**Kick-off: six-axis industrial arm on a floor pedestal**

We are a specialist robot maker and sell through dealers, who also install and service what they sell. They lose car-body work because we have nothing that swings a large spot-welding gun. We need a heavy six-axis arm on its own pedestal, 3,000 a year. The control cabinet is a separate project.

- Payload 210 kg; reach 2,655 mm from the turning axis to the wrist centre.
- The tool may load axes four and five with 1,350 N m each, and axis six with 700 N m.
- Axis speeds, one to six: 120, 105, 110, 140, 140 and 220°/s. Three-shift duty.
- Repeatability ±0.1 mm.
- Tool face to ISO 9409-1-125-6-M10.
- Second axis 1.0 to 1.3 m above the floor, to suit the body line. Floor fixing within a 1.45 m circle.
- No dead sector: the arm must reach straight behind itself from either side.
- Hard stops on the first three axes that catch the loaded arm at full speed.
- Under 1,800 kg with its pedestal. An ordinary forklift with 100 × 45 mm tines must be able to move it.
- 400 V drives, 2.5 kW average draw, IP54, 0 to 45 °C.
- A dealer must be able to change any motor on site with hand tools, and set the axes to zero again.
- Works cost at most €24,000 without the cabinet.

We have our own machining, gear cutting, sheet-metal, welding, moulding, coating and assembly shops. Regular suppliers cover castings, forgings, heat treatment, springs, electronics, drives and bearings.

**Design reasoning**

**1. Full stretch sets the lengths**

The shoulder stands 312 mm out from the turning axis, the lower arm is 1,075 long, and the forearm is 1,280 to the wrist, 225 above the elbow. With J2 leaning 76° forward, the reach is 312 + 1,075 × sin 76° + √(1,280² + 225²) = 2,655 mm.

The payload then puts 2,060 N × 2.34 m = 4,820 N m on J2. With the arm's own estimated weight the total is about 10,000 N m.

**2. Springs carry half of the second axis**

- A drive alone would need 10,000 N m rated. That is nearly twice what a 30 N m motor gives through 225:1, and it costs a larger motor and reducer.
- A counterweight giving 6,000 N m at 0.6 m would weigh 6,000 / (9.81 × 0.6) = 1,020 kg, which breaks the mass limit.
- Three nested springs in a pivoting cylinder pull on the lower arm 231 mm from J2. At full lean they give 26 kN × 0.231 m = 6,000 N m.

By estimate the worst pose leaves the motor 5,400 N m. The rod's weakest section, the 19.5 mm thread relief, sees 26,000 / 299 = 87 MPa.

**3. The wrist motors stand behind the elbow**

Three 12 kg motors at the wrist would add 36 × 9.81 × 2.34 = 830 N m to J2, and need cables through the wrist. Behind the elbow they help to balance the forearm instead. Three concentric tubes carry their motion forward.

The forearm is cast aluminium with walls of about 11 mm; iron would weigh 2.6 times as much. Over the longest tube's 1.2 m, aluminium grows 1,200 × 11×10⁻⁶ × 25 = 0.33 mm more than steel between 20 and 45 °C, so the tubes end in sliding splines.

**4. J1 turns past half a circle, with cables up its middle**

A motor on the J1 axis would block the cables. It stands beside the axis and drives a hollow reducer through a 28:96 gear pair, round a pipe of 90 mm bore.

Two fixed stops cannot overlap past 360°. A lug under the swivel therefore pushes a sliding stopper ±72 mm, and the axis ends at ±185.5°. There a steel tube folds at about 135 kN over 55 mm and takes 7.4 kJ. It is then renewed.

**5. Six drives from two motor sizes**

Two sizes keep dealers' stock small. At 4,000 rpm and 400 V, the ratios follow from the speeds; J1 needs 20 rpm × 195 = 3,900 rpm. Each output is bolted by friction, and the last column gives the weaker of its two screw circles (screws × preload × 0.12 × radius). The preloads need class 12.9 screws, which the parts list must still name.

| Axis | Needs, N m | Ratio | Rated / peak, N m | Joint slips at, N m |
|---|---|---|---|---|
| J1 | acceleration only | 195 | 4,950 / 13,200 | 34,000 |
| J2 | 5,400; 6,300 with the tool far out | 225 | 5,730 / 15,300 | 36,000 |
| J3 | over 5,050 | 215 | 5,450 / 14,600 | 32,000 |
| J4 | 1,350 | 166 | 1,590 / 4,200 | 6,200 |
| J5 | 1,350 | 161 | 1,510 / 4,000 | 5,000 |
| J6 | 700 | 99 | 820 / 2,200 | 3,600 |

J3's need is 2,060 × 1.30 + 1,350 + 1,020 for the wrist's estimated weight. The forearm's own remainder comes on top, so the margin is thin.

Bought cycloidal reducers have main bearings that carry the tilting loads. They also shrink gear play: 0.28 mm on the last bevel's 27 mm radius becomes 0.28 / 27 / 105 = 0.1 mrad at the flange.

**6. The wrist turns two motions round a corner**

J5 takes one pair of 26-tooth bevels. J6 takes 18-tooth bevels, a 70:42 spur pair and a second set of 18-tooth bevels, so that its drive passes the J5 axis. Shims of 0.1 to 1 mm set the bevels. The gears are carburised 16MnCr5.

**7. The structure is cast where it is hollow and welded where it is plain**

Base, swivel body, lower arm, wrist body and tilting housing are ductile iron. At 3,000 a year patterns pay, and only the seats are milled. The pedestal is a drum 1,060 across and 500 high. Rolled plate makes it without a pattern, and puts J2 at 1,170 mm.

Taken statically, tilting at J2's peak is 15.3 + 6.0 for drive and springs, plus 2.1 for the moving weight, or about 23.5 kN m. Sixteen anchors on 1,190 mm see at most 4 × 23.5 / (16 × 1.19) = 4.9 kN each. The folding stop that J2 still needs will ask more: at the 135 kN of J1's tube, 0.248 m from the axis, tilting is 33.5 + 6.0 + 2.1 = 41.6 kN m, or 8.7 kN an anchor. The anchors must be checked against the stop as built.

**8. Cables bend only where they can be replaced**

Seven cables rise through J1, gripped by glands below and a bridge above, so that they twist between the two. Four serve the J1 and J2 motors. Three run outside in a 42 mm sleeve to a junction on the forearm. Battery cells in the rear connector box keep the encoder counts.

**9. Dealers work from outside**

Every motor comes off by four flange screws, once the arm is secured, as the brakes sit in the motors. Before release J2 and J3 must each get a load-tested lock that bolts across the joint wherever the arm has stopped, sized for load and springs; for a wrist motor the tool comes off first. The J2 and J3 input gears come out with their motors. Each axis has a pair of zero marks, and four bolted pockets take the forklift's tines.

**Making**

- Large housings: sand-cast with 1.5° draft and 3 mm of stock, then milled and drilled in jigs.
- Gears: turned, broached, hobbed, carburised and ground. Bevel teeth are milled.
- Drive tubes: drawn tube with ground journals. The two longest, at 1,158 and 1,206 mm, are too long for our lathe and get silver-brazed spline ends.
- Motor plate and spur cover: milled from aluminium plate.
- Brackets, sheet covers and connector box: laser-cut and folded.
- Encoder caps: injection-moulded PC-ABS.
- Springs: hot-coiled, ends ground, shot-peened.
- Bought: motors, reducers, bearings, seals, connectors, screws.

**Assembly**

1. Weld and stress-relieve the pedestal, face its top, and anchor it.
2. Fit base, cable pipe, connector box, stopper and J1 reducer.
3. Lower the swivel body; fit the cable bridge and J1 motor.
4. Fit the J2 reducer and motor and the lower arm. Pin on the balancer with the arm upright, where the springs are close to their longest.
5. Hang the forearm with J3, then fit the J4 reducer and its tube.
6. Bolt on the wrist body with its bevel shafts; slide in the other two tubes, then add motor plate and motors.
7. Fit tilting housing, J5, cross shafts, spur pair, J6 and tool flange.
8. Clamp the harness, bolt on the fork pockets, fill with grease, set the zeros and glue the marks.

**Check against the brief**

- Reach: met, 2,655 mm.
- Payload: not yet shown in every pose. With the tool at its moment limit J2 needs about 6,300 N m, over its rated 5,730 and only 7% under the 6,750 it holds standing. The sums for J2 and J3 must be redone with weighed parts, and a larger motor fitted where they fail. Three-shift duty there, and on J3 with its thin margin, is to be tested.
- Tool moments: met by the rated torques of J4 and J6. J5's 1,510 N m leave 160 for the hand's own weight, still to be worked out; standing, it holds 12 × 161 = 1,930.
- Speeds: met by ratio, with motors at 3,640 to 3,940 rpm of their 4,000. At 3,940 rpm, 5.5 kW is only 13 N m without a break, so motor heating and the life of gears and bearings must be worked out over a three-shift work cycle.
- Repeatability: to be tested.
- Tool face: met in bolt circle, threads, pin and 80 mm pilot; missed at its rim, which is 196 mm across, wider than the standard's 160. The flange must be turned down to that before any arm is sold, and both of J6's zero marks moved, as the cut would part them by 19 mm.
- J2 height and floor circle: met, 1,170 mm and 1,290 mm.
- No dead sector: met, ±185°.
- Hard stops: J1's isn't yet shown to hold. The arm has over 3.8 × (120/105)² = 5.0 kJ there, and a drive still at its peak adds 13,200 × 0.055 / 0.28 = 2.6 kJ, together more than the tube's 7.4. The tube must take more, or the drive be cut before it folds; then the loaded arm is to be tested. J2 and J3 missed: their buffers and lugs are meant for the drives' torque in a slow overrun, not for the loaded arm at full speed (about 3.8 kJ at J2). That rests on the controller's limits and the brakes. Before release both need folding tubes like J1's instead of buffers, with lugs and ears to match, tested with the loaded arm at full speed. Their stroke may cost swing or more travel in the balancer, but none of J2's 76° forward lean, which gives the reach.
- Mass: met by estimate, 1,525 kg; to be weighed.
- Forklift: the tines fit, as each pocket leaves 84 × 118 mm; the lift itself is to be tested.
- 400 V: met. Average draw, IP54 and temperature: to be tested.
- Motor change and zero setting: provided for, except the locks; to be tried by a dealer.
- Cost: not costed; parts and shop times must be added up before release. The springs, two motor sizes, castings milled only on their seats and the welded pedestal serve it.

The model doesn't have these changes yet: it still shows the 196 mm flange with J6's zero marks in their old places, J1's tube of 7.4 kJ, and buffers instead of folding tubes at J2 and J3, and it lacks the locks for both axes.

Trade-offs that I accept:

- The springs work at up to 760 MPa by estimate, and rely on presetting and peening. A full stroke changes that by up to 350 MPa, so their fatigue life is still to be calculated and proved.
- The harness bends on about 100 mm at J2, so it is a wearing part. That is under six diameters of its 18 mm cable, whose maker must confirm the flexing life.
- The large reducer seats must be gauged to H7, as their spigots have 0.03 mm of play.

design.py (build123d, millimetres) builds the pieces and their assembly, and ends with product, the parts list, where each made piece names the folder of its shop programs. Its other words: bodies: what moves as one, the first standing still; joins: how the copies of a body hold; joints: a tree, each at 0 in the pose drawn; after: joints that move first; holds_by: the pair that keeps a setting, or hand, or load; stops: copies that meet at the end of a range; loops: pins that close a linkage; couples: gears, screws, belts and cables; springs: their two ends; cables: drawn only; order: each copy with the way it comes from, and how far; show: about six seconds of the product at work; stands: false if it is held, hung or bolted down; mounted: what a wall, door or bench holds; carries: the load of its use; yearly: how many are made in a year; spec: the ratings, loads, sizes and flows of such a product; drives: what moves each axis; tools: tool points with their payload; tolerances: datums, sizes and fits that matter, by piece. Part 1 of 5:

FILE: design.py
"""Six-axis industrial arm, 210 kg payload and 2655 mm reach, on a welded pedestal."""

import math
from functools import cache
from typing import NamedTuple

from build123d import *


# ---------------------------------------------------------------- axes
PEDESTAL_H = 500
SHOULDER_OUT, SHOULDER_H = 312, 670
ARM_LENGTH = 1075
ELBOW_OFFSET = 225
FOREARM_LENGTH = 1280
J6_FACE, TOOL_FACE = 215, 235  # from the wrist centre to the last reducer's output, and to the face of the flange on it
ARM_BACK = 60  # degrees that the lower arm leans back in the shipping pose
DRAFT = 1.5
STOCK = 3  # on the machined faces of castings
EDGE_BREAK = 0.3  # on cut edges that a hand meets
CENTRE = [(0, 0)]

# ---------------------------------------------------------------- standard sizes
PITCH = {3: 0.5, 4: 0.7, 5: 0.8, 6: 1, 8: 1.25, 10: 1.5, 12: 1.75, 16: 2, 20: 2.5, 24: 3}
CLEAR = {3: 3.4, 4: 4.5, 5: 5.5, 6: 6.6, 8: 9, 10: 11, 12: 13.5, 16: 17.5, 20: 22}
CAP_HEAD = {3: (5.5, 2.5), 4: (7, 3), 5: (8.5, 4), 6: (10, 5), 8: (13, 6), 10: (16, 8), 12: (18, 10), 16: (24, 14), 20: (30, 17)}  # ISO 4762: head, key
DRILL_POINT = 118
PILOT_PLAY, WIDE_PLAY = 0.03, 0.2  # comes off each spigot that centres a gear (h7, in a seat gauged to H7), and off that of the balancer
CIRCLIPS = {25: (23.9, 1.3, 30, 1.2), 35: (33, 1.6, 41, 1.5), 55: (52, 2.15, 62, 2), 60: (57, 2.15, 68, 2), 62: (65, 2.15, 54, 2)}  # DIN 471 and 472: the groove's diameter and width, the clip's other diameter and thickness
WAYS = {"+X": (1, 0, 0), "-X": (-1, 0, 0), "+Y": (0, 1, 0), "-Y": (0, -1, 0), "+Z": (0, 0, 1), "-Z": (0, 0, -1)}


# ---------------------------------------------------------------- features
class Holes(NamedTuple):
    """Like holes from a face that looks along `way` at `level`. A tapped hole is drilled three pitches deeper, or to `drilled`."""
    way: str
    level: float
    points: list
    d: float
    depth: float
    kind: str = "drill"
    drilled: float = 0

    @property
    def drill_size(self):
        return {"drill": self.d, "ream": self.d - 0.2, "tap": self.d - PITCH.get(self.d, 0)}[self.kind]

    @property
    def drill_depth(self):
        return self.drilled or self.depth + (3 * PITCH[self.d] if self.kind == "tap" else 0)


class Seat(NamedTuple):
    """A round seat or spot face with its floor at `level` and a wall `rise` high. `cored` is open already; `lead` chamfers the mouth."""
    way: str
    level: float
    points: list
    d: float
    rise: float
    cored: float = 0
    lead: float = 0


class Diamond(NamedTuple):
    """A pilot or a round dowel places a piece, and a diamond pin only clocks it: its lands stand across the line between the two, which may lie nearer or further apart than drawn.
    Its shank is pressed into a blind hole, and the piece that goes over its smaller head keeps it there."""
    shank: float
    length: float
    head: float
    height: float
    play: float


BASE_PIN, HUB_PIN, WRIST_PIN = Diamond(16, 18, 12, 20, 0.1), Diamond(12, 16, 10, 14, 0.1), Diamond(12, 10, 10, 10, 0.06)
PLATE_PIN, COVER_PIN = Diamond(8, 12, 6, 8, 0.04), Diamond(5, 10, 4, 6, 0.03)
PIN_PRESS = 0.02  # a shank over its nominal size (p6)


class Flat(NamedTuple):
    """A milled face at `level` within the rectangle `box`, whose corners have the cutter's radius."""
    way: str
    level: float
    box: tuple
    rise: float
    cutter: float = 63


def spot(way, level, point=(0, 0)):
    """A point of a face: its two coordinates in the order x, y, z, with the level in the place of the face's own axis."""
    at = list(point[:2])
    at.insert("XYZ".index(way[1]), level)
    return Vector(*at)


def facing(way, level=0, point=(0, 0)):
    return Plane(spot(way, level, point), x_dir=(0, 1, 0) if way[1] == "X" else (1, 0, 0), z_dir=WAYS[way])


def polar(radius, angle, centre=(0, 0)):
    return centre[0] + radius * math.cos(math.radians(angle)), centre[1] + radius * math.sin(math.radians(angle))


def bolt_circle(d, count, start=0, centre=(0, 0)):
    return [polar(d / 2, start + 360 * k / count, centre) for k in range(count)]


def grid(firsts, seconds):
    return [(a, b) for a in firsts for b in seconds]


def oblong(a0, b0, a1, b1, r):
    return [(a0 + r, b0 + r, r), (a1 - r, b0 + r, r), (a1 - r, b1 - r, r), (a0 + r, b1 - r, r)]


def grown(circles, by):
    return [(a, b, r + by) for a, b, r in circles]


def tangents(circles):
    """An outline runs anticlockwise round circles (a, b, radius; hollow if negative). For each: where it arrives, passes and leaves."""
    normals = []
    for (a0, b0, r0), (a1, b1, r1) in zip(circles, circles[1:] + circles[:1]):
        normals.append(math.degrees(math.atan2(b1 - b0, a1 - a0) - math.acos((r0 - r1) / math.hypot(a1 - a0, b1 - b0))))
    arcs = []
    for (a, b, r), arrive, leave in zip(circles, normals[-1:] + normals, normals):
        sweep = (leave - arrive) % 360 if r > 0 else -((arrive - leave) % 360)
        arcs.append([polar(r, arrive + sweep * part, (a, b)) for part in (0, 0.5, 1)])
    return arcs


def outline(circles, way="+Z", level=0):
    """The sketch of such an outline on a face."""
    arcs = tangents(circles)
    with BuildSketch(facing({"X": "+X", "Y": "-Y", "Z": "+Z"}[way[1]], level)) as sketch:
        with BuildLine():
            for circle, arc, following in zip(circles, arcs, arcs[1:] + arcs[:1]):
                if circle[2]:
                    ThreePointArc(*arc)
                Line(arc[2], following[0])
        make_face()
    return sketch.sketch.face()


def chamfered(profile):
    """The corners (radius, z) of a turned profile given as (diameter, z) or (diameter, z, chamfer)."""
    points, corners = [Vector(p[0] / 2, p[1]) for p in profile], []
    for k, (given, here) in enumerate(zip(profile, points)):
        sides = (points[k - 1], points[(k + 1) % len(points)])
        corners += [here + (side - here).normalized() * given[2] for side in sides] if len(given) > 2 else [here]
    return [(p.X, p.Y) for p in corners]


def turned(profile, way="+Z", level=0, point=(0, 0), mode=Mode.ADD, blend=False):
    """Revolves a profile of (diameter, z). A third size chamfers that corner or, with `blend`, rounds it."""
    plane = facing(way, level, point)
    with BuildSketch(Plane(plane.origin, plane.x_dir, -plane.y_dir)) as section:
        with BuildLine():
            Polyline([(p[0] / 2, p[1]) for p in profile] if blend else chamfered(profile), close=True)
        make_face()
        for d, z, radius in (p for p in profile if blend and len(p) > 2):
            fillet(section.vertices().sort_by_distance((d / 2, z, 0))[0], radius)
    return revolve(section.sketch, Axis(plane.origin, plane.z_dir), mode=mode)


def ring(bore, outside, low, high):
    return [(bore, low), (outside, low), (outside, high), (bore, high)]


def prism(circles, way, low, high, mode=Mode.ADD):
    return extrude(outline(circles, way, low), high - low, dir=spot(way, 1), mode=mode)


def cast_pad(circles, way, root, top, edge=0, root_edge=0):
    """A cast body that rises from `root` to `top` with draft and rounded edges."""
    pull = spot(way, top - root).normalized()
    with BuildPart() as pad:
        extrude(outline(circles, way, root), abs(top - root), dir=pull)
        draft(pad.faces().sort_by(Axis((0, 0, 0), pull))[1:-1], Plane(spot(way, root), z_dir=pull), DRAFT)
        for end, radius in ((-1, edge), (0, root_edge)):
            if radius:
                fillet(pad.faces().sort_by(Axis((0, 0, 0), pull))[end].edges(), radius)
    return pad.part


def bosses(way, root, top, points, d, edge=2, mode=Mode.ADD):
    """Round cast bosses, `d` across at the top."""
    height = abs(top - root)
    for point in points:
        turned([(0, 0), (d + 2 * height * math.tan(math.radians(2 * DRAFT)), 0), (d, height, edge), (0, height)], way, root, point, mode, blend=True)


def hollow_of(feature):
    """The profile that a hole or seat takes away, from its level."""
    if isinstance(feature, Seat):
        d, rise, lead = feature.d, feature.rise, feature.lead
        mouth = [(d, rise - lead), (d + 2 * lead, rise)] if lead else [(d, rise)]
        return [(feature.cored, 0), (d, 0), *mouth, (feature.cored, rise)]
    size, deep = feature.drill_size, feature.drill_depth
    step = [(size, -feature.depth)] * (size < feature.d) + [(size, -deep)] * (deep > feature.depth)
    return [(0, 0), (feature.d, 0), (feature.d, -feature.depth), *step, (0, -deep - size / 2 / math.tan(math.radians(DRILL_POINT / 2)))]


def machine(*features):
    """Cuts flats, seats and holes into the part that is being built."""
    for feature in features:
        if isinstance(feature, Flat):
            extrude(outline(oblong(*feature.box, feature.cutter / 2), feature.way, feature.level), feature.rise, dir=WAYS[feature.way], mode=Mode.SUBTRACT)
        else:
            hollow = turned(hollow_of(feature), feature.way, mode=Mode.PRIVATE)
            with Locations([spot(feature.way, feature.level, p) for p in feature.points]):
                add(hollow, mode=Mode.SUBTRACT)


def eased(rows, count):
    """Rows at even steps of their first size, on smooth curves that pass through the given rows and never overshoot."""
    rates = [[(v - u) / (b[0] - a[0]) for u, v in zip(a, b)] for a, b in zip(rows, rows[1:])]
    slopes = [rates[0], *([2 * p * q / (p + q) if p * q > 0 else 0 for p, q in zip(a, b)] for a, b in zip(rates, rates[1:])), rates[-1]]
    even = []
    for i in range(count):
        x = rows[0][0] + (rows[-1][0] - rows[0][0]) * i / (count - 1)
        k = max(j for j in range(len(rates)) if rows[j][0] <= x)
        h = rows[k + 1][0] - rows[k][0]
        t = (x - rows[k][0]) / h
        even.append([(1 + 2 * t) * (1 - t) ** 2 * a + t * (1 - t) ** 2 * h * p + t * t * (3 - 2 * t) * b + t * t * (t - 1) * h * q
                     for a, b, p, q in zip(rows[k], rows[k + 1], slopes[k], slopes[k + 1])])
    return even


def sector(centre, inner, outer, first, last, r):
    """The outline of a stop lug whose two faces point at the joint's axis."""
    lean = lambda radius: math.degrees(math.asin(r / radius))
    return [(*polar(radius, angle + side * lean(radius), centre), r) for radius, angle, side in ((inner, first, 1), (outer, first, 1), (outer, last, -1), (inner, last, -1))]


def lug_face(way, root, level, centre, radius, angle, side):
    """The plane of a buffer on the drafted face of such a lug."""
    out, slope = spot(way, 0, polar(1, angle + 90 * side)), math.tan(math.radians(DRAFT))
    return Plane(spot(way, level, polar(radius, angle, centre)) - out * abs(level - root) * slope, z_dir=out + Vector(WAYS[way]) * slope)


def slanted_holes(planes, holes):
    hollow = turned(hollow_of(holes), mode=Mode.PRIVATE)
    with Locations(*planes):
        add(hollow, mode=Mode.SUBTRACT)


class Strip(NamedTuple):
    """Bent sheet: `path` is the middle line of its section, seen along `way`; it runs from `low` to `high`."""
    way: str
    low: float
    high: float
    path: list
    thickness: float
    radius: float


def bent(strip):
    with BuildSketch(facing({"X": "+X", "Y": "-Y", "Z": "+Z"}[strip.way[1]], strip.low)) as section:
        with BuildLine():
            FilletPolyline(strip.path, radius=strip.radius + strip.thickness / 2)
        trace(line_width=strip.thickness)
    extrude(section.sketch, strip.high - strip.low, dir=spot(strip.way, 1))


# ---------------------------------------------------------------- sizes of motors, reducers and bearings
class Motor(NamedTuple):
    square: float
    flange: float
    length: float
    pilot: float
    circle: float
    screw: int
    shaft: float
    shaft_end: float
    end_screw: int
    key: tuple  # width, height above the shaft
    dome: float
    dome_h: float
    cap_circle: float
    o_ring: float


LARGE_MOTOR = Motor(174, 18, 200, 114.3, 200, 12, 35, 79, 12, (10, 3), 96, 48, 124, 125)
SMALL_MOTOR = Motor(130, 12, 146, 110, 145, 8, 22, 42, 8, (6, 2.5), 84, 44, 106, 116)
MOTOR_PILOT_H, MOTOR_SHOULDER = 4, 8
O_RING_CORD, O_RING_GROOVE = 3.1, (4.2, 2.4)  # groove width and depth: the cord is squeezed by 23%


class Reducer(NamedTuple):
    """A two-stage cycloidal reducer, from the face that its case is bolted to."""
    spigot: float
    spigot_h: float
    flange: float
    flange_h: float
    circle: float
    screw: int
    count: int
    carrier: float
    output: float
    ratio: int


J1_REDUCER = Reducer(400, 25, 490, 50, 460, 12, 32, 400, 72, 57)
J2_REDUCER = Reducer(270, 10, 384, 25, 360, 12, 24, 330, 105, 225)
J3_REDUCER = Reducer(260, 10, 368, 25, 344, 12, 24, 310, 97, 215)
J4_REDUCER = Reducer(190, 25, 240, 34, 216, 8, 16, 198, 63, 45)
J5_REDUCER = Reducer(190, 32, 235, 16, 216, 8, 24, 140, -38, 61)
J6_REDUCER = Reducer(140, 10, 200, 42, 180, 8, 12, 156, 48, 105)
MOTOR_BACK = 53  # from the case face of J2 and J3 to their motor seats
BEARINGS = {"6005": (25, 47, 12), "6006": (30, 55, 13), "6007": (35, 62, 14), "6011": (55, 90, 18), "6012": (60, 95, 18), "6824": (120, 150, 16),
            "6904": (20, 37, 9), "6905": (25, 42, 9), "6909": (45, 68, 12), "6911": (55, 80, 13), "6912": (60, 85, 13)}
INLET_BELOW = 104  # grease goes in under the motors of J2 and J3, through the reducer, and out at the lower arm's hub


def case_points(reducer, centre=(0, 0)):
    return bolt_circle(reducer.circle, reducer.count, 180 / reducer.count, centre)


def motor_points(motor, centre=(0, 0)):
    return bolt_circle(motor.circle, 4, 45, centre)


def carrier_points(outer, inner, start, step, centre=(0, 0)):
    """Three groups of eleven screws, between the reducer's three crankshafts."""
    group = [(outer, step * (k - 3.5)) for k in range(8)] + [(inner, 2 * step * k) for k in (-1, 0, 1)]
    return [polar(d / 2, start + 120 * g + angle, centre) for g in range(3) for d, angle in group]


# ---------------------------------------------------------------- base
BASE_H, FOOT_HALF, FOOT_H = 208, 330, 30
BASE_FLOOR = 165  # closes the grease room under the J1 reducer
DUCT_END, DUCT_HALF = -378, 115
BASE_CONE = [(0, 10), (602, 10), (574, 140, 90), (496, 200, 10), (494, BASE_H + STOCK), (0, BASE_H + STOCK)]
BASE_ROOM = [(0, -STOCK), (576, -STOCK), (548, 132, 70), (490, 174, 8), (436, 174, 6), (428, BASE_FLOOR - 17, 10), (0, BASE_FLOOR - 17)]
BASE_DISH = [(0, BASE_FLOOR + STOCK), (150, BASE_FLOOR + STOCK), (160, BASE_FLOOR - 3), (390, BASE_FLOOR - 3, 8), (394, BASE_H + STOCK), (0, BASE_H + STOCK)]
DUCT_WINDOW = oblong(-88, 18, 88, 172, 16)
FOOT_POINTS = grid((-292, 292), (-222, 222)) + grid((-222, 222), (-292, 292))
PIPE_BORE, PIPE_D, PIPE_POINTS = 90, 100, bolt_circle(122, 4, 45)
BOX_POINTS = grid((-101, 101), (45, 165))
BASE_DOWELS = bolt_circle(730, 2, 45)
# J1 stop: a lug under the swivel pushes the stopper aside, so that J1 turns past 180 degrees, until one of the stopper's two tubes meets the end of the window.
J1_STOP, STOP_LUG_R, STOP_LUG_HALF, STOP_LUG_H = 185.5, (254, 299), 4, 28
STOPPER_X, STOPPER_FOOT, STOPPER_TOOTH, STOPPER_PLAY = -288, (64, 100, 20), (48, 44, 86), 0.2
CRUSH_D, CRUSH_WALL, CRUSH_LENGTH, CRUSH_SUNK = 38, 4.5, 85, 5
STOPPER_TRAVEL = math.ceil(polar(STOP_LUG_R[1], J1_STOP - 180 + STOP_LUG_HALF)[1] + STOPPER_TOOTH[1] / 2)
SHELF_X, SHELF_HALF, SHELF_UNDER = (-352, -222), 198, 172
STOPPER_POINTS, STOPPER_DOWELS = grid((-334,), (-165, -55, 55, 165)) + grid((-241,), (-128, 128)), grid((-241,), (-172, 172))
BASE_SOLE = Flat("-Z", 0, (DUCT_END - 45, -FOOT_HALF - 40, FOOT_HALF + 40, FOOT_HALF + 40), STOCK, 40)
FOOT_SPOTS = [*(Flat("+Z", FOOT_H, (x - 90, y - below, x + 22, y + 44 - below), 4, 40) for (x, y), below in zip(FOOT_POINTS, (28, 16))), Seat("+Z", FOOT_H, FOOT_POINTS[2:], 44, 4)]
FOOT_HOLES = Holes("+Z", FOOT_H, FOOT_POINTS, CLEAR[20], FOOT_H + 1)
BASE_TOP = [Seat("+Z", BASE_H, CENTRE, 510, STOCK, 380),
            Seat("+Z", BASE_H - 28, CENTRE, J1_REDUCER.spigot, 28, 380, 1),
            Seat("+Z", BASE_FLOOR, CENTRE, 170, STOCK),
            Seat("+Z", BASE_FLOOR - 18, CENTRE, PIPE_D, 18, 0, 1),
            Flat("+Z", BASE_H, (DUCT_END - 20, -SHELF_HALF - 15, SHELF_X[1] + 15, SHELF_HALF + 15), STOCK, 20),
            Flat("+Z", BASE_H - STOPPER_FOOT[2] - STOPPER_PLAY, (STOPPER_X - STOPPER_FOOT[0] / 2 - 0.5, 18 - SHELF_HALF, STOPPER_X + STOPPER_FOOT[0] / 2 + 0.5, SHELF_HALF - 18), STOPPER_FOOT[2] + STOPPER_PLAY, 20),
            *FOOT_SPOTS, FOOT_HOLES,
            Holes("+Z", BASE_H, case_points(J1_REDUCER), 12, 23, "tap", 27),
            Holes("+Z", BASE_H, STOPPER_POINTS, 12, 22, "tap"), Holes("+Z", BASE_H, STOPPER_DOWELS, 16, 20, "ream"),
            *(Holes("+Z", FOOT_H + STOCK, [at], d, FOOT_H + STOCK + 1, "ream") for at, d in zip(BASE_DOWELS, (16, BASE_PIN.head)))]
PIPE_TAPS = Holes("+Z", BASE_FLOOR, PIPE_POINTS, 6, 11.5, "tap", 14)
BOX_TAPS = Holes("-X", DUCT_END, BOX_POINTS, 8, 16, "tap")
BASE_TOOLING = Holes("+Z", BASE_FLOOR - 3, bolt_circle(330, 4, 45), 6, 16)
BASE_PLUGS = Holes("-Z", BASE_FLOOR - 17, BASE_TOOLING.points, 8, 17, "tap")  # close the holes by which it is screwed to the fixture
J1_OUTLET = Holes("+Y", 272, [(0, 175)], 12, 18, "tap", 80)  # at the floor of the grease room


@cache
def base_casting():
    with BuildPart() as casting:
        add(cast_pad(oblong(-FOOT_HALF, -FOOT_HALF, FOOT_HALF, FOOT_HALF, 60), "+Z", -STOCK, FOOT_H + STOCK, 6))
        turned(BASE_CONE, blend=True)
        fillet(casting.edges().filter_by(GeomType.CIRCLE).filter_by(lambda e: e.radius > 290 and e.arc_center.Z < 40), 12)
        add(cast_pad(oblong(DUCT_END - 18, -DUCT_HALF - 3, -200, DUCT_HALF + 3, 12), "+Z", -STOCK, BASE_H + STOCK, 3))
        add(cast_pad(oblong(SHELF_X[0], -SHELF_HALF, SHELF_X[1], SHELF_HALF, 12), "+Z", SHELF_UNDER, BASE_H + STOCK, 3))
        split(bisect_by=Plane.YZ.offset(DUCT_END))
        turned(BASE_ROOM, mode=Mode.SUBTRACT, blend=True)
        add(cast_pad(oblong(-13, 200, 13, J1_OUTLET.level, 4), "+Z", 156, 188, 2))
        turned(BASE_DISH, mode=Mode.SUBTRACT, blend=True)
        prism(DUCT_WINDOW, "+X", DUCT_END - 10, -225, Mode.SUBTRACT)
    return casting.part


def make_base():
    with BuildPart() as base:
        add(base_casting())
        machine(BASE_SOLE, *BASE_TOP, PIPE_TAPS, BOX_TAPS, BASE_PLUGS, J1_OUTLET)
    return base.part


# ---------------------------------------------------------------- swivel body
SWIVEL_Z = PEDESTAL_H + BASE_H + J1_REDUCER.output
SHOULDER = (SHOULDER_OUT, PEDESTAL_H + SHOULDER_H - SWIVEL_Z)
PIVOT = (-320, SHOULDER[1])
J2_CASE_Y = 45
J2_MOTOR_Y = J2_CASE_Y - MOTOR_BACK
J1_MOTOR_AT, J1_MOTOR_Z = (0, -186), 188
BALANCER_Y, TRUNNION_HALF, FORK_HALF, PIN_D, PIN_BODY = 185, 153, 160, 40, 50
PIVOT_FACES = (BALANCER_Y - 208, BALANCER_Y + 208)
DECK_H, CROWN_H, GEAR_ROOM_D, GEAR_ROOM_H = 68, 88, 306, 50
SWIVEL_TABLE = [(0, -STOCK), (600, -STOCK), (598, 24, 8), (424, 28, 14), (414, DECK_H, 8), (190, DECK_H, 8), (176, CROWN_H, 5), (0, CROWN_H)]
SWIVEL_WALL = [(-262, 22, 10), (270, 22, 10), (300, 100, 40), (392, 140, -45), (536, 236, 10), (512, 300, -25), (*SHOULDER, 156), (165, 530, -12), (102, 552, 8), (-10, 570, -90),
               (-200, 420, 60), (*PIVOT, 62), (-350, 280, -50), (-270, 150, 30)]
WALL_Y, SWIVEL_PARTING = (-14, 26), 21
WALL_WINDOW = oblong(-160, 56, 128, 420, 55)
LEG_ROWS = [(14, 138, 222, 280, -190), (100, 141, 268, 326, -152), (190, 146, 348, 380, -114), (270, 150, 416, 432, -88), (390, 152, 466, 472, -62), (470, 176, 444, 450, -48), (520, 226, 394, 400, -40), (549, 274, 348, 352, -34)]  # z, rear, front at the face and at the wall, face
LEG_WALL, LEG_TOP, LEG_RUN_OUT = 16, 548, (558, 292, 330, 334, -32)
LEG_BACK, LEG_CORE_HOLE, LEG_CORE_HOLE_D = 20, (222, 150), 60  # the wall that closes the leg to a box, and the hole for its core's print
FAR_CHEEK = [(-232, 56, 14), (150, 56, 14), (150, 140, 14), (96, 168, -14), (62, 220, 20), (*PIVOT, 64), (-300, 130, -54)]
CHEEK_Y = (350, 380)
POCKET_Z, POCKET_PITCH = 109, 56
POCKET_SIDES = {"-Y": (-252, (-145, 145)), "+Y": (384, (-186, 92))}  # face, and the middle of each fork pocket on it; the tine passes outside the J1 tower and its nipple
POCKET_ROOTS = {"-Y": -218, "+Y": 370}
J2_EARS = ((-39, -28), (139, 154))  # degrees round J2
EAR_R, EAR_CORNER, EAR_INSIDE = (213, 266), 8, 204
EAR_HEELS = (-66, 170)  # each ear runs out along the ring to here, as a buttress
EAR_TOES, EAR_WEB_R, EAR_WEB_Y = (-19, 134), (184, 209), J2_CASE_Y - 1  # a web joins each ear to the ring from its heel to here, under the reducer's flange
J2_BUFFER_R, J2_BUFFER_Y = 248, 98
EAR_ROOT = SWIVEL_PARTING - 4
J2_BUFFER_SEATS = [lug_face("+Y", EAR_ROOT, J2_BUFFER_Y, SHOULDER, J2_BUFFER_R, angle, side) for angle, side in ((J2_EARS[0][1], 1), (J2_EARS[1][0], -1))]
J2_BUFFER_TAP = Holes("+Z", 0, CENTRE, 8, 13, "tap")
SWIVEL_POINTS = [polar(180, angle) for angle in (19, 48, 66, 84, 104, 122, 141, 160, 196, 214, 232, 307)]
SWIVEL_DOWEL = [polar(180, 94)]
J1_BEARING_Z = 82  # under the pinion's support bearing
GEAR_ROOM = [(0, -STOCK), (303, -STOCK), (300, GEAR_ROOM_H + 2, 5), (180, GEAR_ROOM_H + 2), (172, GEAR_ROOM_H - STOCK), (98, GEAR_ROOM_H - STOCK), (96, CROWN_H + 2), (0, CROWN_H + 2)]
PINION_ROOM = [(0, 7), (102, 7, 2), (100, J1_BEARING_Z - 3), (88, J1_BEARING_Z), (90, J1_MOTOR_Z + STOCK), (0, J1_MOTOR_Z + STOCK)]
J1_GREASE = Holes("-Y", J1_MOTOR_AT[1] - 61, [(0, 136)], 10, 15, "tap", 18)
J2_GREASE = Holes("-Y", J2_MOTOR_Y, [polar(INLET_BELOW, -90, SHOULDER)], 10, 12, "tap", 46)
J2_PILOT = Seat("-Y", J2_MOTOR_Y + 31, [SHOULDER], LARGE_MOTOR.pilot, 31, 100, 1)
BRIDGE_TAPS = Holes("+Z", CROWN_H, grid((0,), (-72, 72)), 6, 10, "tap", 12)
CHEEK_PAD = (-90, 219)
SWIVEL_SPARE_TAPS = [Holes("+Y", CHEEK_Y[1] + 5, bolt_circle(48, 2, 0, CHEEK_PAD), 10, 16, "tap"), Holes("+Y", CHEEK_Y[1], [(-219, 226)], 8, 14, "tap"),
                     Holes("-Y", WALL_Y[0], [(-272, 254), (-262, 154)], 10, 16, "tap")]  # for the user's cables and hoses
MARK_POINTS = grid((-16, 16), (11,))
MARK_Y = -294
SWIVEL_HOLES = Holes("+Z", DECK_H, SWIVEL_POINTS, CLEAR[16], DECK_H + 1)
PIPE_SEAL_SEAT = Seat("-Z", 81, CENTRE, 120, 12, 90, 1)  # the seal's back lies on its floor, and the lip faces the grease
SWIVEL_UNDER = [Seat("-Z", 0, CENTRE, 500, STOCK, 280),
                Seat("-Z", 8, CENTRE, GEAR_ROOM_D, 8, 280, 1),
                Seat("-Z", GEAR_ROOM_H, CENTRE, 180, STOCK, 90),
                Seat("-Z", GEAR_ROOM_H + BEARINGS["6824"][2], CENTRE, BEARINGS["6824"][1], BEARINGS["6824"][2], 90, 1),
                Seat("-Z", 69, CENTRE, 140, 3, 90),
                PIPE_SEAL_SEAT,
                Seat("-Z", 89, CENTRE, 106, 8, 80),
                Holes("-Z", 0, SWIVEL_DOWEL, 12, 16, "ream")]
SWIVEL_TOP = [Seat("+Z", J1_MOTOR_Z, [J1_MOTOR_AT], 256, STOCK, 70),
              Seat("+Z", J1_MOTOR_Z - 6, [J1_MOTOR_AT], LARGE_MOTOR.pilot, 6, 80, 1),
              Seat("+Z", J1_BEARING_Z + 22, [J1_MOTOR_AT], 98, J1_MOTOR_Z - J1_BEARING_Z - 28, 80),
              Seat("+Z", J1_BEARING_Z - 4, [J1_MOTOR_AT], BEARINGS["6012"][1], 26, 80, 1),
              Holes("+Z", J1_MOTOR_Z, motor_points(LARGE_MOTOR, J1_MOTOR_AT), 12, 26, "tap", 30), SWIVEL_HOLES, BRIDGE_TAPS]


def pocket_pads(way):
    level, middles = POCKET_SIDES[way]
    return [*(Flat(way, level, (x - 72, POCKET_Z - 56, x + 72, POCKET_Z + 54), STOCK + 2, 20) for x in middles),
            Holes(way, level, [(x + side * POCKET_PITCH / 2, POCKET_Z) for x in middles for side in (-1, 1)], 16, 25, "tap", 36)]


SWIVEL_NEAR = [Seat("-Y", J2_MOTOR_Y, [SHOULDER], 240, STOCK), Holes("-Y", J2_MOTOR_Y, motor_points(LARGE_MOTOR, SHOULDER), 12, 25, "tap"), J2_GREASE,
               Seat("-Y", PIVOT_FACES[0], [PIVOT], 124, STOCK),
               Seat("-Y", BALANCER_Y - TRUNNION_HALF, [PIVOT], PIN_BODY, BALANCER_Y - TRUNNION_HALF - PIVOT_FACES[0], 0, 1),
               Holes("-Y", PIVOT_FACES[0], bolt_circle(68, 4, 45, PIVOT), 6, 14, "tap"),
               *pocket_pads("-Y"),
               Seat("-Y", J1_GREASE.level, J1_GREASE.points, 24, 12), J1_GREASE,
               Flat("-Y", MARK_Y, (-75, -15, 75, 40), STOCK, 20), Holes("-Y", MARK_Y, MARK_POINTS, 5, 10, "tap")]
BRACKET_POINTS = grid((16, 56), (184,))
SWIVEL_FAR = [Seat("+Y", J2_CASE_Y, [SHOULDER], 396, STOCK, 150),
              Seat("+Y", J2_CASE_Y - 12, [SHOULDER], J2_REDUCER.spigot, 12, 150, 1),
              Holes("+Y", J2_CASE_Y, case_points(J2_REDUCER, SHOULDER), 12, 24, "tap", 35),
              Seat("+Y", PIVOT_FACES[1], [PIVOT], 124, STOCK),
              Seat("+Y", BALANCER_Y + TRUNNION_HALF, [PIVOT], PIN_BODY, PIVOT_FACES[1] - BALANCER_Y - TRUNNION_HALF, 0, 1),
              Holes("+Y", PIVOT_FACES[1], bolt_circle(68, 4, 45, PIVOT), 6, 14, "tap"),
              *pocket_pads("+Y"),
              Seat("+Y", POCKET_SIDES["+Y"][0], BRACKET_POINTS, 32, STOCK), Holes("+Y", POCKET_SIDES["+Y"][0], BRACKET_POINTS, 8, 16, "tap"),
              Flat("+Y", 10, (SHOULDER[0] - 60, SHOULDER[1] + 193.5, SHOULDER[0] + 60, SHOULDER[1] + 214), 38, 20)]  # takes the gate off


def shoulder_leg(rows, wall=0, back=SWIVEL_PARTING - 1.5):
    """The flared leg under the shoulder, or with `wall` the room inside it."""
    with BuildPart() as leg:
        loft([outline([(rear + wall + 14, face + wall + 14, 14), (front - 1.4 * wall - 14, face + wall + 14, 14), (root - 1.4 * wall - 6, back, 6), (rear + wall + 2, back, 6)], "+Z", z)
              for z, rear, front, root, face in rows])
    return leg.part


def leg_room():
    with BuildPart() as room:
        add(shoulder_leg(eased(LEG_ROWS, 28)[3:15], LEG_WALL, WALL_Y[1] - LEG_BACK - 6))
        turned([(0, -200), (326, -200), (294, 8), (0, 8)], "+Y", 0, SHOULDER, Mode.SUBTRACT)
        turned(ring(0, LEG_CORE_HOLE_D, 0, J2_CASE_Y), "+Y", 0, LEG_CORE_HOLE)
    return room.part


def stop_ears():
    """The outlines of the two ears of J2, each with that of its web."""
    corner = lambda radius, angle: (*polar(radius, angle, SHOULDER), EAR_CORNER)
    front, rear = (sector(SHOULDER, *EAR_R, *angles, EAR_CORNER) for angles in J2_EARS)
    (inner, outer), hollow = EAR_WEB_R, (*SHOULDER, -EAR_INSIDE)
    ears = [corner(EAR_R[0], EAR_HEELS[0]), *front[1:], hollow], [*rear[:3], corner(EAR_R[0], EAR_HEELS[1]), hollow]
    webs = [[corner(inner, heel), corner(outer, heel), corner(sum(EAR_R) / 2, face - 3 * side), corner(inner, toe)][::side]
            for heel, face, toe, side in zip(EAR_HEELS, (J2_EARS[0][1], J2_EARS[1][0]), EAR_TOES, (1, -1))]
    return zip(ears, webs)


@cache
def swivel_casting():
    with BuildPart() as casting:
        # Shoulder wall with its cable window, ring and stop ears
        add(cast_pad(SWIVEL_WALL, "-Y", WALL_Y[1], WALL_Y[0], 6, 5))
        prism(WALL_WINDOW, "+Y", -30, 40, Mode.SUBTRACT)
        fillet(casting.edges(Select.LAST).filter_by(Axis.Y, reverse=True), 10)
        add(split(shoulder_leg([*eased(LEG_ROWS, 28), LEG_RUN_OUT]), Plane.XY.offset(LEG_TOP), Keep.BOTTOM, mode=Mode.PRIVATE))
        turned([(0, 12), (391, 12, 4), (392, SWIVEL_PARTING), (390, J2_CASE_Y + STOCK), (0, J2_CASE_Y + STOCK)], "+Y", 0, SHOULDER, blend=True)
        for ear, web in stop_ears():
            add(cast_pad(ear, "+Y", EAR_ROOT, J2_BUFFER_Y + 22, 4, 4))
            add(cast_pad(web, "+Y", EAR_ROOT, EAR_WEB_Y, 3, 4))
        # Table with the stop lug of J1, deck, and the far cheek of the balancer
        turned(SWIVEL_TABLE, blend=True)
        split(bisect_by=facing("+Y", MARK_Y - STOCK))
        add(cast_pad(sector((0, 0), STOP_LUG_R[0] + 4, STOP_LUG_R[1] - 4, -STOP_LUG_HALF, STOP_LUG_HALF, 4), "-Z", 0, -STOP_LUG_H, 2))
        add(cast_pad(oblong(-240, 8, 164, CHEEK_Y[1] - 8, 20), "+Z", 36, DECK_H, 6, 6))
        add(cast_pad(oblong(-215, 14, 150, 200, 20), "+Z", 20, 50))
        add(cast_pad(FAR_CHEEK, "+Y", *CHEEK_Y, 8, 5))
        for way, root, top in (("-Y", 0, PIVOT_FACES[0] - STOCK), ("+Y", 10, BALANCER_Y - FORK_HALF), ("-Y", 360, BALANCER_Y + FORK_HALF), ("+Y", 370, PIVOT_FACES[1] + STOCK)):
            bosses(way, root, top, [PIVOT], 104)
        bosses("+Y", 370, POCKET_SIDES["+Y"][0] + STOCK, BRACKET_POINTS, 22)
        add(cast_pad(oblong(CHEEK_PAD[0] - 42, CHEEK_PAD[1] - 22, CHEEK_PAD[0] + 42, CHEEK_PAD[1] + 22, 6), "+Y", 370, SWIVEL_SPARE_TAPS[0].level, 2))
        for way, side in (("-Y", -1), ("+Y", 1)):
            level, middles = POCKET_SIDES[way]
            for x in middles:
                add(cast_pad(oblong(x - 48, POCKET_Z - 40, x + 48, POCKET_Z + 40, 10), way, POCKET_ROOTS[way], level + side * STOCK))
        # Tower of the J1 motor, between the pads of the near fork pockets
        turned([(0, 10), (146, 10), (140, J1_MOTOR_Z - 34, 10), (164, J1_MOTOR_Z - 20), (0, J1_MOTOR_Z - 20)], point=J1_MOTOR_AT, blend=True)
        add(cast_pad(oblong(-90, J1_MOTOR_AT[1] - 90, 90, J1_MOTOR_AT[1] + 90, 16), "+Z", J1_MOTOR_Z - 22, J1_MOTOR_Z + STOCK, 0, 4))
        add(cast_pad(oblong(-196, 12, 196, POCKET_Z + 46, 14), "-Y", -196, POCKET_ROOTS["-Y"] - 10, 3, 5))
        # Cored rooms
        add(leg_room(), mode=Mode.SUBTRACT)
        turned([(0, 0), (262, 0, 10), (286, 130), (0, 130)], "-Y", J2_MOTOR_Y - STOCK, SHOULDER, Mode.SUBTRACT, blend=True)
        turned([(0, -12), (108, -12), (106, SWIVEL_PARTING + 1), (156, SWIVEL_PARTING + 1, 6), (160, 36), (262, 36), (264, 60), (0, 60)], "+Y", 0, SHOULDER, Mode.SUBTRACT, blend=True)
        turned(GEAR_ROOM, mode=Mode.SUBTRACT, blend=True)
        turned(PINION_ROOM, point=J1_MOTOR_AT, mode=Mode.SUBTRACT, blend=True)
    return casting.part


def make_swivel_body():
    with BuildPart() as body:
        add(swivel_casting())
        machine(*SWIVEL_UNDER, *SWIVEL_TOP, *SWIVEL_NEAR, *SWIVEL_FAR, J2_PILOT, *SWIVEL_SPARE_TAPS)
        slanted_holes(J2_BUFFER_SEATS, J2_BUFFER_TAP)
    return body.part


# ---------------------------------------------------------------- lower arm: x from J2 to J3, z along both axes
ELBOW = (ARM_LENGTH, 0)
EYE = (-32, -229)
EYE_WIDTH, EYE_R, EYE_FACE = 40, 40, 240
ARM_PARTING = 195
ELBOW_MARK_R, ELBOW_MARK_Z = 187, ARM_PARTING - 8  # flat pad for the witness plate of J3
ARM_BELLY = (380, -434, -350)  # clears the balancer's rim with the rear buffer of J2 pressed home
ARM_PLAN = [(0, 0, 200), (-152, -214, -60), (*EYE, 50), ARM_BELLY, (695, -644, -560), (*ELBOW, 185), (800, -592, 800)]
ARM_SIDE = [(-260, 135, 0), (330, 735, 600), (640, -435, -600), (1320, 165, 0), (1320, 250, 0), (960, -520, 800), (270, -20, 300), (0, 532, -300), (-260, 232, 0)]
ARM_FACE = 282  # the pads of the harness clamps
ARM_ROOM_ROWS = [(90, -182, 188, 146, 232), (220, -108, 190, 146, 263), (340, -75, 191, 147, 269), (470, -73, 193, 160, 269), (690, -73, 195, 176, 269), (850, -94, 195, 176, 269), (990, -150, 180, 176, 267)]  # x, y from and to, z from and to
ARM_CORE_HOLES = [("-Z", (325, 62), 52), ("-Z", (755, 62), 52), ("+Z", (315, 62), 68), ("+Z", (845, 56), 68)]
J2_CARRIER_Y = J2_CASE_Y + J2_REDUCER.output
J3_CASE_Y = 108
J3_CARRIER_Y = J3_CASE_Y + J3_REDUCER.output
HUB_WEB = 27
J2_PATTERN, J3_PATTERN = (310, 272, 82, 10), (286, 250, 62, 10)
J2_HUB_HOLES = Holes("+Z", J2_CARRIER_Y + HUB_WEB, carrier_points(*J2_PATTERN), CLEAR[12], HUB_WEB + 1)
J3_HUB_HOLES = Holes("+Z", J3_CARRIER_Y + HUB_WEB, carrier_points(*J3_PATTERN, ELBOW), CLEAR[12], HUB_WEB + 1)
J2_LUG, J3_LUG = (16, 37), (143, 155)  # degrees round their axes
J3_BUFFER_R, J3_BUFFER_Y = 280, 129
LUG_ROOT = 174
ARM_LUGS = [((0, 0), 212, 268, J2_LUG, 145, J2_BUFFER_Y - 20), (ELBOW, 215, 296, J3_LUG, LUG_ROOT, J3_BUFFER_Y - 15)]  # axis, radii, angles, root, end
J3_BUFFER_SEATS = [lug_face("-Z", LUG_ROOT, J3_BUFFER_Y, ELBOW, J3_BUFFER_R, angle, side) for angle, side in zip(J3_LUG, (-1, 1))]
J3_BUFFER_TAP = Holes("+Z", 0, CENTRE, 6, 13, "tap")
CLAMP_SPAN = 76
ARM_CLAMPS = [((215, -18), 10), ((895, 56), 0)]  # place, and degrees off the arm's line
COVER_AT, COVER_HOLES = (588, 62), grid((-100, 100), (-51, 51))
ARM_PAD_POINTS = [polar(side * CLAMP_SPAN / 2, angle + 90, at) for at, angle in ARM_CLAMPS for side in (-1, 1)] + [(COVER_AT[0] + a, COVER_AT[1] + b) for a, b in COVER_HOLES]
HUB_PLUGS = [Holes("+Z", y + HUB_WEB + STOCK + 12, [at], 12, 20, "tap", 34) for y, at in ((J2_CARRIER_Y, (0, 0)), (J3_CARRIER_Y, ELBOW))]
HUB_OUTLETS = [Holes("+Z", y + HUB_WEB + STOCK + 1, [polar(85, angle, at)], 10, 14, "tap", 24) for y, at, angle in ((J2_CARRIER_Y, (0, 0), 0), (J3_CARRIER_Y, ELBOW, 250))]
HUB_DOWELS = {reducer: polar(outer / 2 - 10, start + 60) for reducer, (outer, _, start, _) in ((J2_REDUCER, J2_PATTERN), (J3_REDUCER, J3_PATTERN))}
HUB_DOWEL_HOLES = [Holes("-Z", y, [(x + HUB_DOWELS[reducer][0], HUB_DOWELS[reducer][1])], 12, 16, "ream") for reducer, x, y in ((J2_REDUCER, 0, J2_CARRIER_Y), (J3_REDUCER, ARM_LENGTH, J3_CARRIER_Y))]
ARM_SPARE_TAPS = Holes("+Z", 280, [(215, 152), (356, 152), (782, 152), (902, 142), (261, -60), (782, -42), (902, -64)], 8, 16, "tap")  # for the user's cables and hoses
ARM_INNER = [Seat("-Z", 137, CENTRE, 345, 3, 300), Seat("-Z", J2_CARRIER_Y, CENTRE, J2_REDUCER.carrier, J2_CARRIER_Y - 137, 220, 1),
             Seat("-Z", J3_CARRIER_Y - 14, [ELBOW], 328, 28, 290), Seat("-Z", J3_CARRIER_Y, [ELBOW], J3_REDUCER.carrier, 14, 200, 1)]
ARM_OUTER = [Seat("+Z", J2_HUB_HOLES.level, CENTRE, 334, STOCK + 2, 240), Seat("+Z", J3_HUB_HOLES.level, [ELBOW], 310, STOCK + 2, 216), J2_HUB_HOLES, J3_HUB_HOLES,
             Seat("+Z", EYE_FACE, [EYE], 108, STOCK), Seat("+Z", 134, [EYE], PIN_D, EYE_FACE - 134, 0, 1), Holes("+Z", EYE_FACE, bolt_circle(68, 4, 45, EYE), 6, 14, "tap"),
             Seat("+Z", ARM_FACE, ARM_PAD_POINTS, 32, STOCK), Holes("+Z", ARM_FACE, ARM_PAD_POINTS, 6, 12, "tap", 22),
             Flat("+Z", 150, (-224, -50, -198, 50), 70, 20)]  # takes the gate off
EYE_SLOT = [(*EYE, EYE_R + 5), (-230, -180, 10), (-230, -330, 10), (260, -330, 10), (260, -215, 10)]  # the rod's eye swings in it


def arm_room():
    with BuildPart() as room:
        loft([outline(oblong(y0, z0, y1, z1, 20), "+X", x) for x, y0, y1, z0, z1 in eased(ARM_ROOM_ROWS, 16)])
        for at, d in (((0, 0), 384), (ELBOW, 356)):
            turned(ring(0, d, 100, 300), point=at, mode=Mode.SUBTRACT)
    return room.part


@cache
def arm_body():
    """The lower arm as the pattern shapes it."""
    with BuildPart() as body:
        add(cast_pad(ARM_PLAN, "+Z", ARM_PARTING, 300))
        add(cast_pad(ARM_PLAN, "-Z", ARM_PARTING, 120))
        prism(ARM_SIDE, "+Y", -400, 400, Mode.INTERSECT)
        flanks = [face for face in body.faces() if abs(face.normal_at().Z) < 0.1]
        crowns = [face for face in body.faces() if face not in flanks]
        rims = [edge for face in crowns for edge in face.edges() if any(edge in flank.edges() for flank in flanks)]
        fillet([edge for edge in rims if edge.center().Z > ARM_PARTING], 28)
        fillet([edge for edge in rims if edge.center().Z < ARM_PARTING], 16)
        for centre, inner, outer, angles, root, end in ARM_LUGS:
            add(cast_pad(sector(centre, inner, outer, *angles, 8), "-Z", root, end, 4))
        bosses("+Z", 208, EYE_FACE + STOCK, [EYE], 93)
        add(cast_pad(oblong(ARM_LENGTH - 16, -ELBOW_MARK_R, ARM_LENGTH + 16, -170, 3), "-Z", ARM_PARTING - 0.5, ELBOW_MARK_Z - 8))
        bosses("+Z", 272, ARM_FACE + STOCK, ARM_PAD_POINTS, 22)
        for at, face, d in (((0, 0), J2_CARRIER_Y, 342), (ELBOW, J3_CARRIER_Y, 318)):
            floor = face + HUB_WEB + STOCK
            turned([(0, floor + 12), (50, floor + 12, 4), (54, floor + 1), (d - 116, floor + 1), (d - 112, floor), (d, floor, 4), (d + 16, 300), (0, 300)], point=at, mode=Mode.SUBTRACT, blend=True)
            turned([(0, face + 10), (d - 124, face + 10, 6), (d - 110, face - STOCK), (d - 20, face - STOCK), (d - 16, 120), (0, 120)], point=at, mode=Mode.SUBTRACT, blend=True)
    return body.part


def core_prints(mode=Mode.ADD):
    for way, at, d in ARM_CORE_HOLES:
        bosses(way, 215, 215 + 90 * WAYS[way][2], [at], d - 2, mode=mode)


def eye_slot(mode=Mode.ADD):
    prism(EYE_SLOT, "+Z", BALANCER_Y - EYE_WIDTH / 2 - 4, BALANCER_Y + EYE_WIDTH / 2 + 4, mode)


@cache
def arm_casting():
    with BuildPart() as casting:
        add(arm_body())
        add(arm_room(), mode=Mode.SUBTRACT)
        core_prints(Mode.SUBTRACT)
        eye_slot(Mode.SUBTRACT)
    return casting.part


def make_lower_arm():
    with BuildPart() as arm:
        add(arm_casting())
        machine(*ARM_INNER, *ARM_OUTER, *HUB_PLUGS, *HUB_OUTLETS, *HUB_DOWEL_HOLES, ARM_SPARE_TAPS)
        slanted_holes(J3_BUFFER_SEATS, J3_BUFFER_TAP)
    return arm.part


# ---------------------------------------------------------------- forearm: from J3, x forward
SHAFT_LINE = (0, ELBOW_OFFSET)
FOREARM_REAR, FOREARM_FRONT, FOREARM_WALL = -136, 954, 11
PLATE_REAR = FOREARM_REAR - 20
WRIST_CENTRES = 103
WRIST_MOTOR_ANGLES = {"J4": -74, "J5": 180, "J6": 74}
J3_MOTOR_Y = J3_CASE_Y - MOTOR_BACK
FOREARM_ROWS = [(-100, 334, 20, 104, 52, 30), (0, 336, -130, 106, 54, 14), (70, 338, -130, 106, 56, 14), (140, 340, -92, 106, 58, 24), (240, 343, -18, 106, 61, 42), (350, 345, 52, 106, 64, 60), (450, 345, 89, 106, 64, 66),
                (600, 345, 105, 106, 64, 64), (780, 345, 105, 107, 66, 66), (900, 345, 105, 117, 94, 94), (935, 345, 105, 118, 98, 98)]  # x, top, bottom, half width, height of the upper and the lower crown
GEAR_CASE = [(58, -128, 40), (70, -34, 40), (70, 34, 40), (58, 128, 40), (-10, 128, 40), (-118, 36, 30), (-118, -36, 30), (-10, -128, 40)]
GEAR_FLOOR, BULKHEAD_SEAT, SHAFT_WAY = -58, -26, 76
PINION_POCKETS = {"J4": (56, -62), "J5": (68, -86), "J6": (92, -96)}  # diameter and floor
PLATE_POINTS = [polar(102, side * angle) for angle in (17, 117, 137) for side in (-1, 1)]
PLATE_DOWELS = [polar(118, side * 127) for side in (-1, 1)]
JUNCTION_Y, JUNCTION_POINTS = -152, grid((-120, -42, 28, 168, 292), (154, 282))
SPLITTER_POINTS = grid((110, 190), (222,))
STOP_PAD, STOP_PAD_Y = (29, 59), 142  # degrees round J3
ELBOW_BRACKET_POINTS = [(194, 128), (172, 158)]
TOP_PADS = (0, 227)
CLIP_TAPS = Holes("+Z", 352, grid((350, 445, 905), (0,)), 6, 9, "tap")  # in low bosses along the back

J3_CASE_POINTS = [(x, z) for x, z in case_points(J3_REDUCER) if x > -120 or z < 40]  # 22 of 24, as the motor plate cuts into the ring; their friction holds twice the peak torque
J3_PILOT = Seat("-Y", J3_MOTOR_Y + 25, CENTRE, LARGE_MOTOR.pilot, 25, 100, 1)
J3_GREASE = Holes("-Y", J3_MOTOR_Y, [(0, -INLET_BELOW)], 10, 12, "tap", 43)
J3_SEAT_HALF = LARGE_MOTOR.square / 2 + 2
FOREARM_NEAR = [Flat("-Y", J3_MOTOR_Y, (-J3_SEAT_HALF, -J3_SEAT_HALF, J3_SEAT_HALF, J3_SEAT_HALF), STOCK, 40), Flat("-Y", J3_MOTOR_Y, (-36, -INLET_BELOW - 12, 36, -60), STOCK, 40),
                Holes("-Y", J3_MOTOR_Y, motor_points(LARGE_MOTOR), 12, 25, "tap"), J3_GREASE,
                Seat("-Y", JUNCTION_Y, JUNCTION_POINTS, 26, STOCK), Holes("-Y", JUNCTION_Y, JUNCTION_POINTS, 6, 14, "tap"),
                Seat("-Y", -110, SPLITTER_POINTS, 26, STOCK), Holes("-Y", -110, SPLITTER_POINTS, 5, 10, "tap")]
FOREARM_FAR = [Seat("+Y", J3_CASE_Y, CENTRE, 378, STOCK, 240), Seat("+Y", J3_CASE_Y - 12, CENTRE, J3_REDUCER.spigot, 12, 230, 1),
               Holes("+Y", J3_CASE_Y, J3_CASE_POINTS, 12, 28, "tap", 40),
               Flat("+Y", STOP_PAD_Y, (90, 85, 310, 300), STOCK), Holes("+Y", STOP_PAD_Y, ELBOW_BRACKET_POINTS, 8, 16, "tap")]
FOREARM_NOSE = [Seat("+X", FOREARM_FRONT, [SHAFT_LINE], 256, STOCK, 160), Seat("+X", FOREARM_FRONT - 27, [SHAFT_LINE], J4_REDUCER.spigot, 27, 160, 1),
                Holes("+X", FOREARM_FRONT, case_points(J4_REDUCER, SHAFT_LINE), 8, 24, "tap")]
FOREARM_TAIL = [Flat("-X", FOREARM_REAR, (-180, ELBOW_OFFSET - 171, 135, ELBOW_OFFSET - 90), 46, 20), Flat("-X", FOREARM_REAR, (-180, ELBOW_OFFSET - 120, 135, ELBOW_OFFSET + 185), STOCK, 20),
                Seat("-X", GEAR_FLOOR, [SHAFT_LINE], 104, STOCK, SHAFT_WAY - 12), Seat("-X", BULKHEAD_SEAT, [SHAFT_LINE], BEARINGS["6912"][1], BULKHEAD_SEAT - GEAR_FLOOR, SHAFT_WAY - 12, 1),
                Holes("-X", FOREARM_REAR, [(y, z + ELBOW_OFFSET) for y, z in PLATE_POINTS], 8, 17, "tap"), Holes("-X", FOREARM_REAR, [(y, z + ELBOW_OFFSET) for y, z in PLATE_DOWELS], 8, 12, "ream")]
FOREARM_TOOLING = [Holes("-Y", J3_MOTOR_Y - STOCK, motor_points(LARGE_MOTOR), 6, 45), Holes("-X", GEAR_FLOOR - STOCK, bolt_circle(136, 6, 0, SHAFT_LINE), 6, 34)]
# These close the holes by which it is screwed to the fixtures
FOREARM_PLUGS = [Holes("+Y", J3_CASE_Y - 12, FOREARM_TOOLING[0].points, 8, 14, "tap"), FOREARM_TOOLING[1]._replace(d=8, depth=14, kind="tap")]
GEAR_CASE_NIPPLE = Holes("+Z", ELBOW_OFFSET + 168, [(-108, 28)], 10, 14, "tap", 34)
GEAR_CASE_OUTLETS = [Holes("+Y", y, [at], 12, 17, "tap", 30) for y, at in ((109, (-69, 237)), (102, (-117, 325)))]
EQUIPMENT_TAPS = Holes("+Z", 394, grid(TOP_PADS, (-48, -4)), 10, 18, "tap")


def on_shaft_line(circles):
    return [(y, z + ELBOW_OFFSET, r) for y, z, r in circles]


def forearm_section(x, top, bottom, half, upper, lower):
    """Flat sides between a round back and a round belly."""
    with BuildSketch(Plane.YZ.offset(x)) as section:
        with BuildLine():
            back = ThreePointArc((half, top - upper), (0, top), (-half, top - upper))
            belly = ThreePointArc((-half, bottom + lower), (0, bottom), (half, bottom + lower))
            Line(back @ 1, belly @ 0)
            Line(belly @ 1, back @ 0)
        make_face()
        fillet(section.vertices(), 14)
    return section.sketch


def forearm_room():
    """The core: gear room, way through the bulkhead, and the tube."""
    with BuildPart() as room:
        wall = FOREARM_WALL
        loft([forearm_section(x, top - wall, bottom + 1.25 * wall, half - wall, upper - 4, lower - 4) for x, top, bottom, half, upper, lower in eased(FOREARM_ROWS, 30)[2:-1]])
        turned([(0, -120), (300, -120), (284, 58), (396, 58), (396, 120), (0, 120)], "+Y", mode=Mode.SUBTRACT)
        split(bisect_by=Plane.XY.offset(-50))
        bosses("+X", GEAR_FLOOR, BULKHEAD_SEAT + 10, [SHAFT_LINE], 104, mode=Mode.SUBTRACT)
        turned([(0, FOREARM_REAR - STOCK), (178, FOREARM_REAR - STOCK), (174, GEAR_FLOOR - STOCK), (SHAFT_WAY, GEAR_FLOOR - STOCK), (SHAFT_WAY, 880), (182, 880), (184, FOREARM_FRONT + STOCK), (0, FOREARM_FRONT + STOCK)], "+X", 0, SHAFT_LINE)
        for axis, (d, floor) in PINION_POCKETS.items():
            turned([(0, FOREARM_REAR - STOCK), (d + 2, FOREARM_REAR - STOCK), (d, floor), (0, floor)], "+X", 0, polar(WRIST_CENTRES, WRIST_MOTOR_ANGLES[axis], SHAFT_LINE))
    return room.part


@cache
def forearm_body():
    with BuildPart() as body:
        loft([forearm_section(*row) for row in eased(FOREARM_ROWS, 30)])
        turned([(0, 905), (224, 905), (243, 925, 10), (243, FOREARM_FRONT + STOCK), (0, FOREARM_FRONT + STOCK)], "+X", 0, SHAFT_LINE, blend=True)
        # Gear case of the wrist motors, running out into the tube
        case = on_shaft_line(GEAR_CASE)
        run_out = on_shaft_line([(y * (0.8 if y > 0 else 0.2), z * 0.5, r) for y, z, r in GEAR_CASE])
        shoulder = on_shaft_line([(y * 0.95, z * 0.8, r) for y, z, r in GEAR_CASE])
        loft([outline(case, "+X", FOREARM_REAR - STOCK), outline(case, "+X", -84), outline(shoulder, "+X", -52), outline(run_out, "+X", 40)], ruled=True)
        # Elbow hub and the ring of the J3 reducer
        turned([(0, -110), (292, -110, 6), (304, 0), (300, 72, 8), (368, 72, 4), (372, J3_CASE_Y + STOCK), (0, J3_CASE_Y + STOCK)], "+Y", blend=True)
        add(cast_pad(sector((0, 0), 208, 318, *STOP_PAD, 8), "+Y", 90, STOP_PAD_Y + STOCK, 2))
        bosses("-Y", -97, JUNCTION_Y - STOCK, JUNCTION_POINTS, 16)
        bosses("-Y", -100, -110 - STOCK, SPLITTER_POINTS, 16)
        for x in TOP_PADS:
            add(cast_pad([(x, -48, 17), (x, 0, 19)], "+Z", 315, EQUIPMENT_TAPS.level))
        bosses("+Z", 338, CLIP_TAPS.level, CLIP_TAPS.points, 34, 3)
        # Recess of the J3 motor, with the wall that parts it from the pocket of the J4 pinion
        turned([(0, 0), (250, 0, 7), (272, 180), (0, 180)], "-Y", J3_MOTOR_Y - STOCK, mode=Mode.SUBTRACT, blend=True)
        add(cast_pad(oblong(-120, J3_SEAT_HALF + 1.5, -53, 135, 8), "-Y", J3_MOTOR_Y, -2, 6))
        turned([(0, 50), (106, 50), (108, 79), (156, 79, 6), (160, 96), (252, 96), (254, 120), (0, 120)], "+Y", mode=Mode.SUBTRACT, blend=True)
    return body.part


@cache
def forearm_casting():
    with BuildPart() as casting:
        add(forearm_body())
        add(forearm_room(), mode=Mode.SUBTRACT)
    return casting.part


def make_forearm():
    with BuildPart() as forearm:
        add(forearm_casting())
        machine(*FOREARM_FAR, *FOREARM_NEAR, *FOREARM_NOSE, *FOREARM_TAIL, J3_PILOT, FOREARM_TOOLING[1], *FOREARM_PLUGS, EQUIPMENT_TAPS, CLIP_TAPS, GEAR_CASE_NIPPLE, *GEAR_CASE_OUTLETS)
        reducer_face = forearm.faces().filter_by(Axis.Y).filter_by_position(Axis.Y, J3_CASE_Y - 0.1, J3_CASE_Y + 0.1)[0]
        chamfer(reducer_face.outer_wire().edges().filter_by(GeomType.CIRCLE), EDGE_BREAK)
    return forearm.part


# ---------------------------------------------------------------- wrist castings: from the wrist centre, x forward
WRIST_REAR = FOREARM_FRONT + J4_REDUCER.output - FOREARM_LENGTH
WRIST_FLANGE_H, WRIST_PILOT, WRIST_POINTS = 40, 120, bolt_circle(180, 12)
WRIST_SHOULDER = WRIST_REAR + WRIST_FLANGE_H
HEAD_R, HEAD_HALF, HEAD_BORE, HEAD_CIRCLE = 68, 62, 84, 108
HEAD_POINTS, HEAD_DOWELS = ([polar(HEAD_CIRCLE / 2, angle) for angle in angles] for angles in ([19 * (k - 7.5) for k in range(16)], (-165, 165)))
CHEEK_IN, J5_CASE_Y, SPUR_FLOOR, SPUR_RIM = 65, -100, 73, 104
CROSS_SHAFTS, CROSS_BEARING_Y, CHEEK_SEAL_D = [(0, 0), (112, 0)], 38, 72
HOUSING_FRONT = J6_FACE - J6_REDUCER.output
NECK_BORE, NECK_SEAT, NECK_WAY, SLEEVE_SEAT = BEARINGS["6011"][1], -48, 83, WRIST_REAR + 20
WRIST_OUTSIDE = [(0, WRIST_REAR - STOCK), (215, WRIST_REAR - STOCK), (215, WRIST_SHOULDER + 1.5), (128, WRIST_SHOULDER + 6, 14), (114, -130, 300), (114, -30), (0, -30)]
WRIST_CORED = [(0, WRIST_REAR - STOCK), (84, WRIST_REAR - STOCK), (84, -56), (77, -52), (77, -37), (57, -27), (57, -20), (0, -20)]
HEAD_CORED = [(0, -HEAD_HALF - STOCK), (79, -HEAD_HALF - STOCK), (77, 27), (0, 27)]
WRIST_TAIL = [Seat("-X", WRIST_REAR, CENTRE, 230, STOCK, 60), Seat("+X", WRIST_SHOULDER, CENTRE, 230, 6, 158)]
NECK_BORED = [(0, WRIST_REAR), (WRIST_PILOT + 2, WRIST_REAR), (WRIST_PILOT, WRIST_REAR + 1), (WRIST_PILOT, SLEEVE_SEAT), (NECK_BORE + 2, SLEEVE_SEAT), (NECK_BORE, SLEEVE_SEAT + 1),
              (NECK_BORE, NECK_SEAT), (NECK_WAY, NECK_SEAT), (NECK_WAY, -35), (63, -25), (0, -25)]
WRIST_HOLES = Holes("+X", WRIST_SHOULDER, WRIST_POINTS, CLEAR[10], WRIST_FLANGE_H + 1)
WRIST_DOWEL = Holes("-X", WRIST_REAR, [polar(90, 15)], 10, 12, "ream")
SLEEVE_TAPS = Holes("-X", SLEEVE_SEAT, bolt_circle(104, 4, 45), 5, 11, "tap")
SPUR_CASE = [(0, 0, 86), (128, -38, 38), (128, 38, 38)]
SPUR_ROOM = [(*point, r) for point, r in zip(CROSS_SHAFTS, (75, 47))]
SPUR_COVER_POINTS = [polar(80.5, angle) for angle in (90, 150, 210, 270)] + grid((72,), (-70, 70)) + grid((146,), (-52, 52))
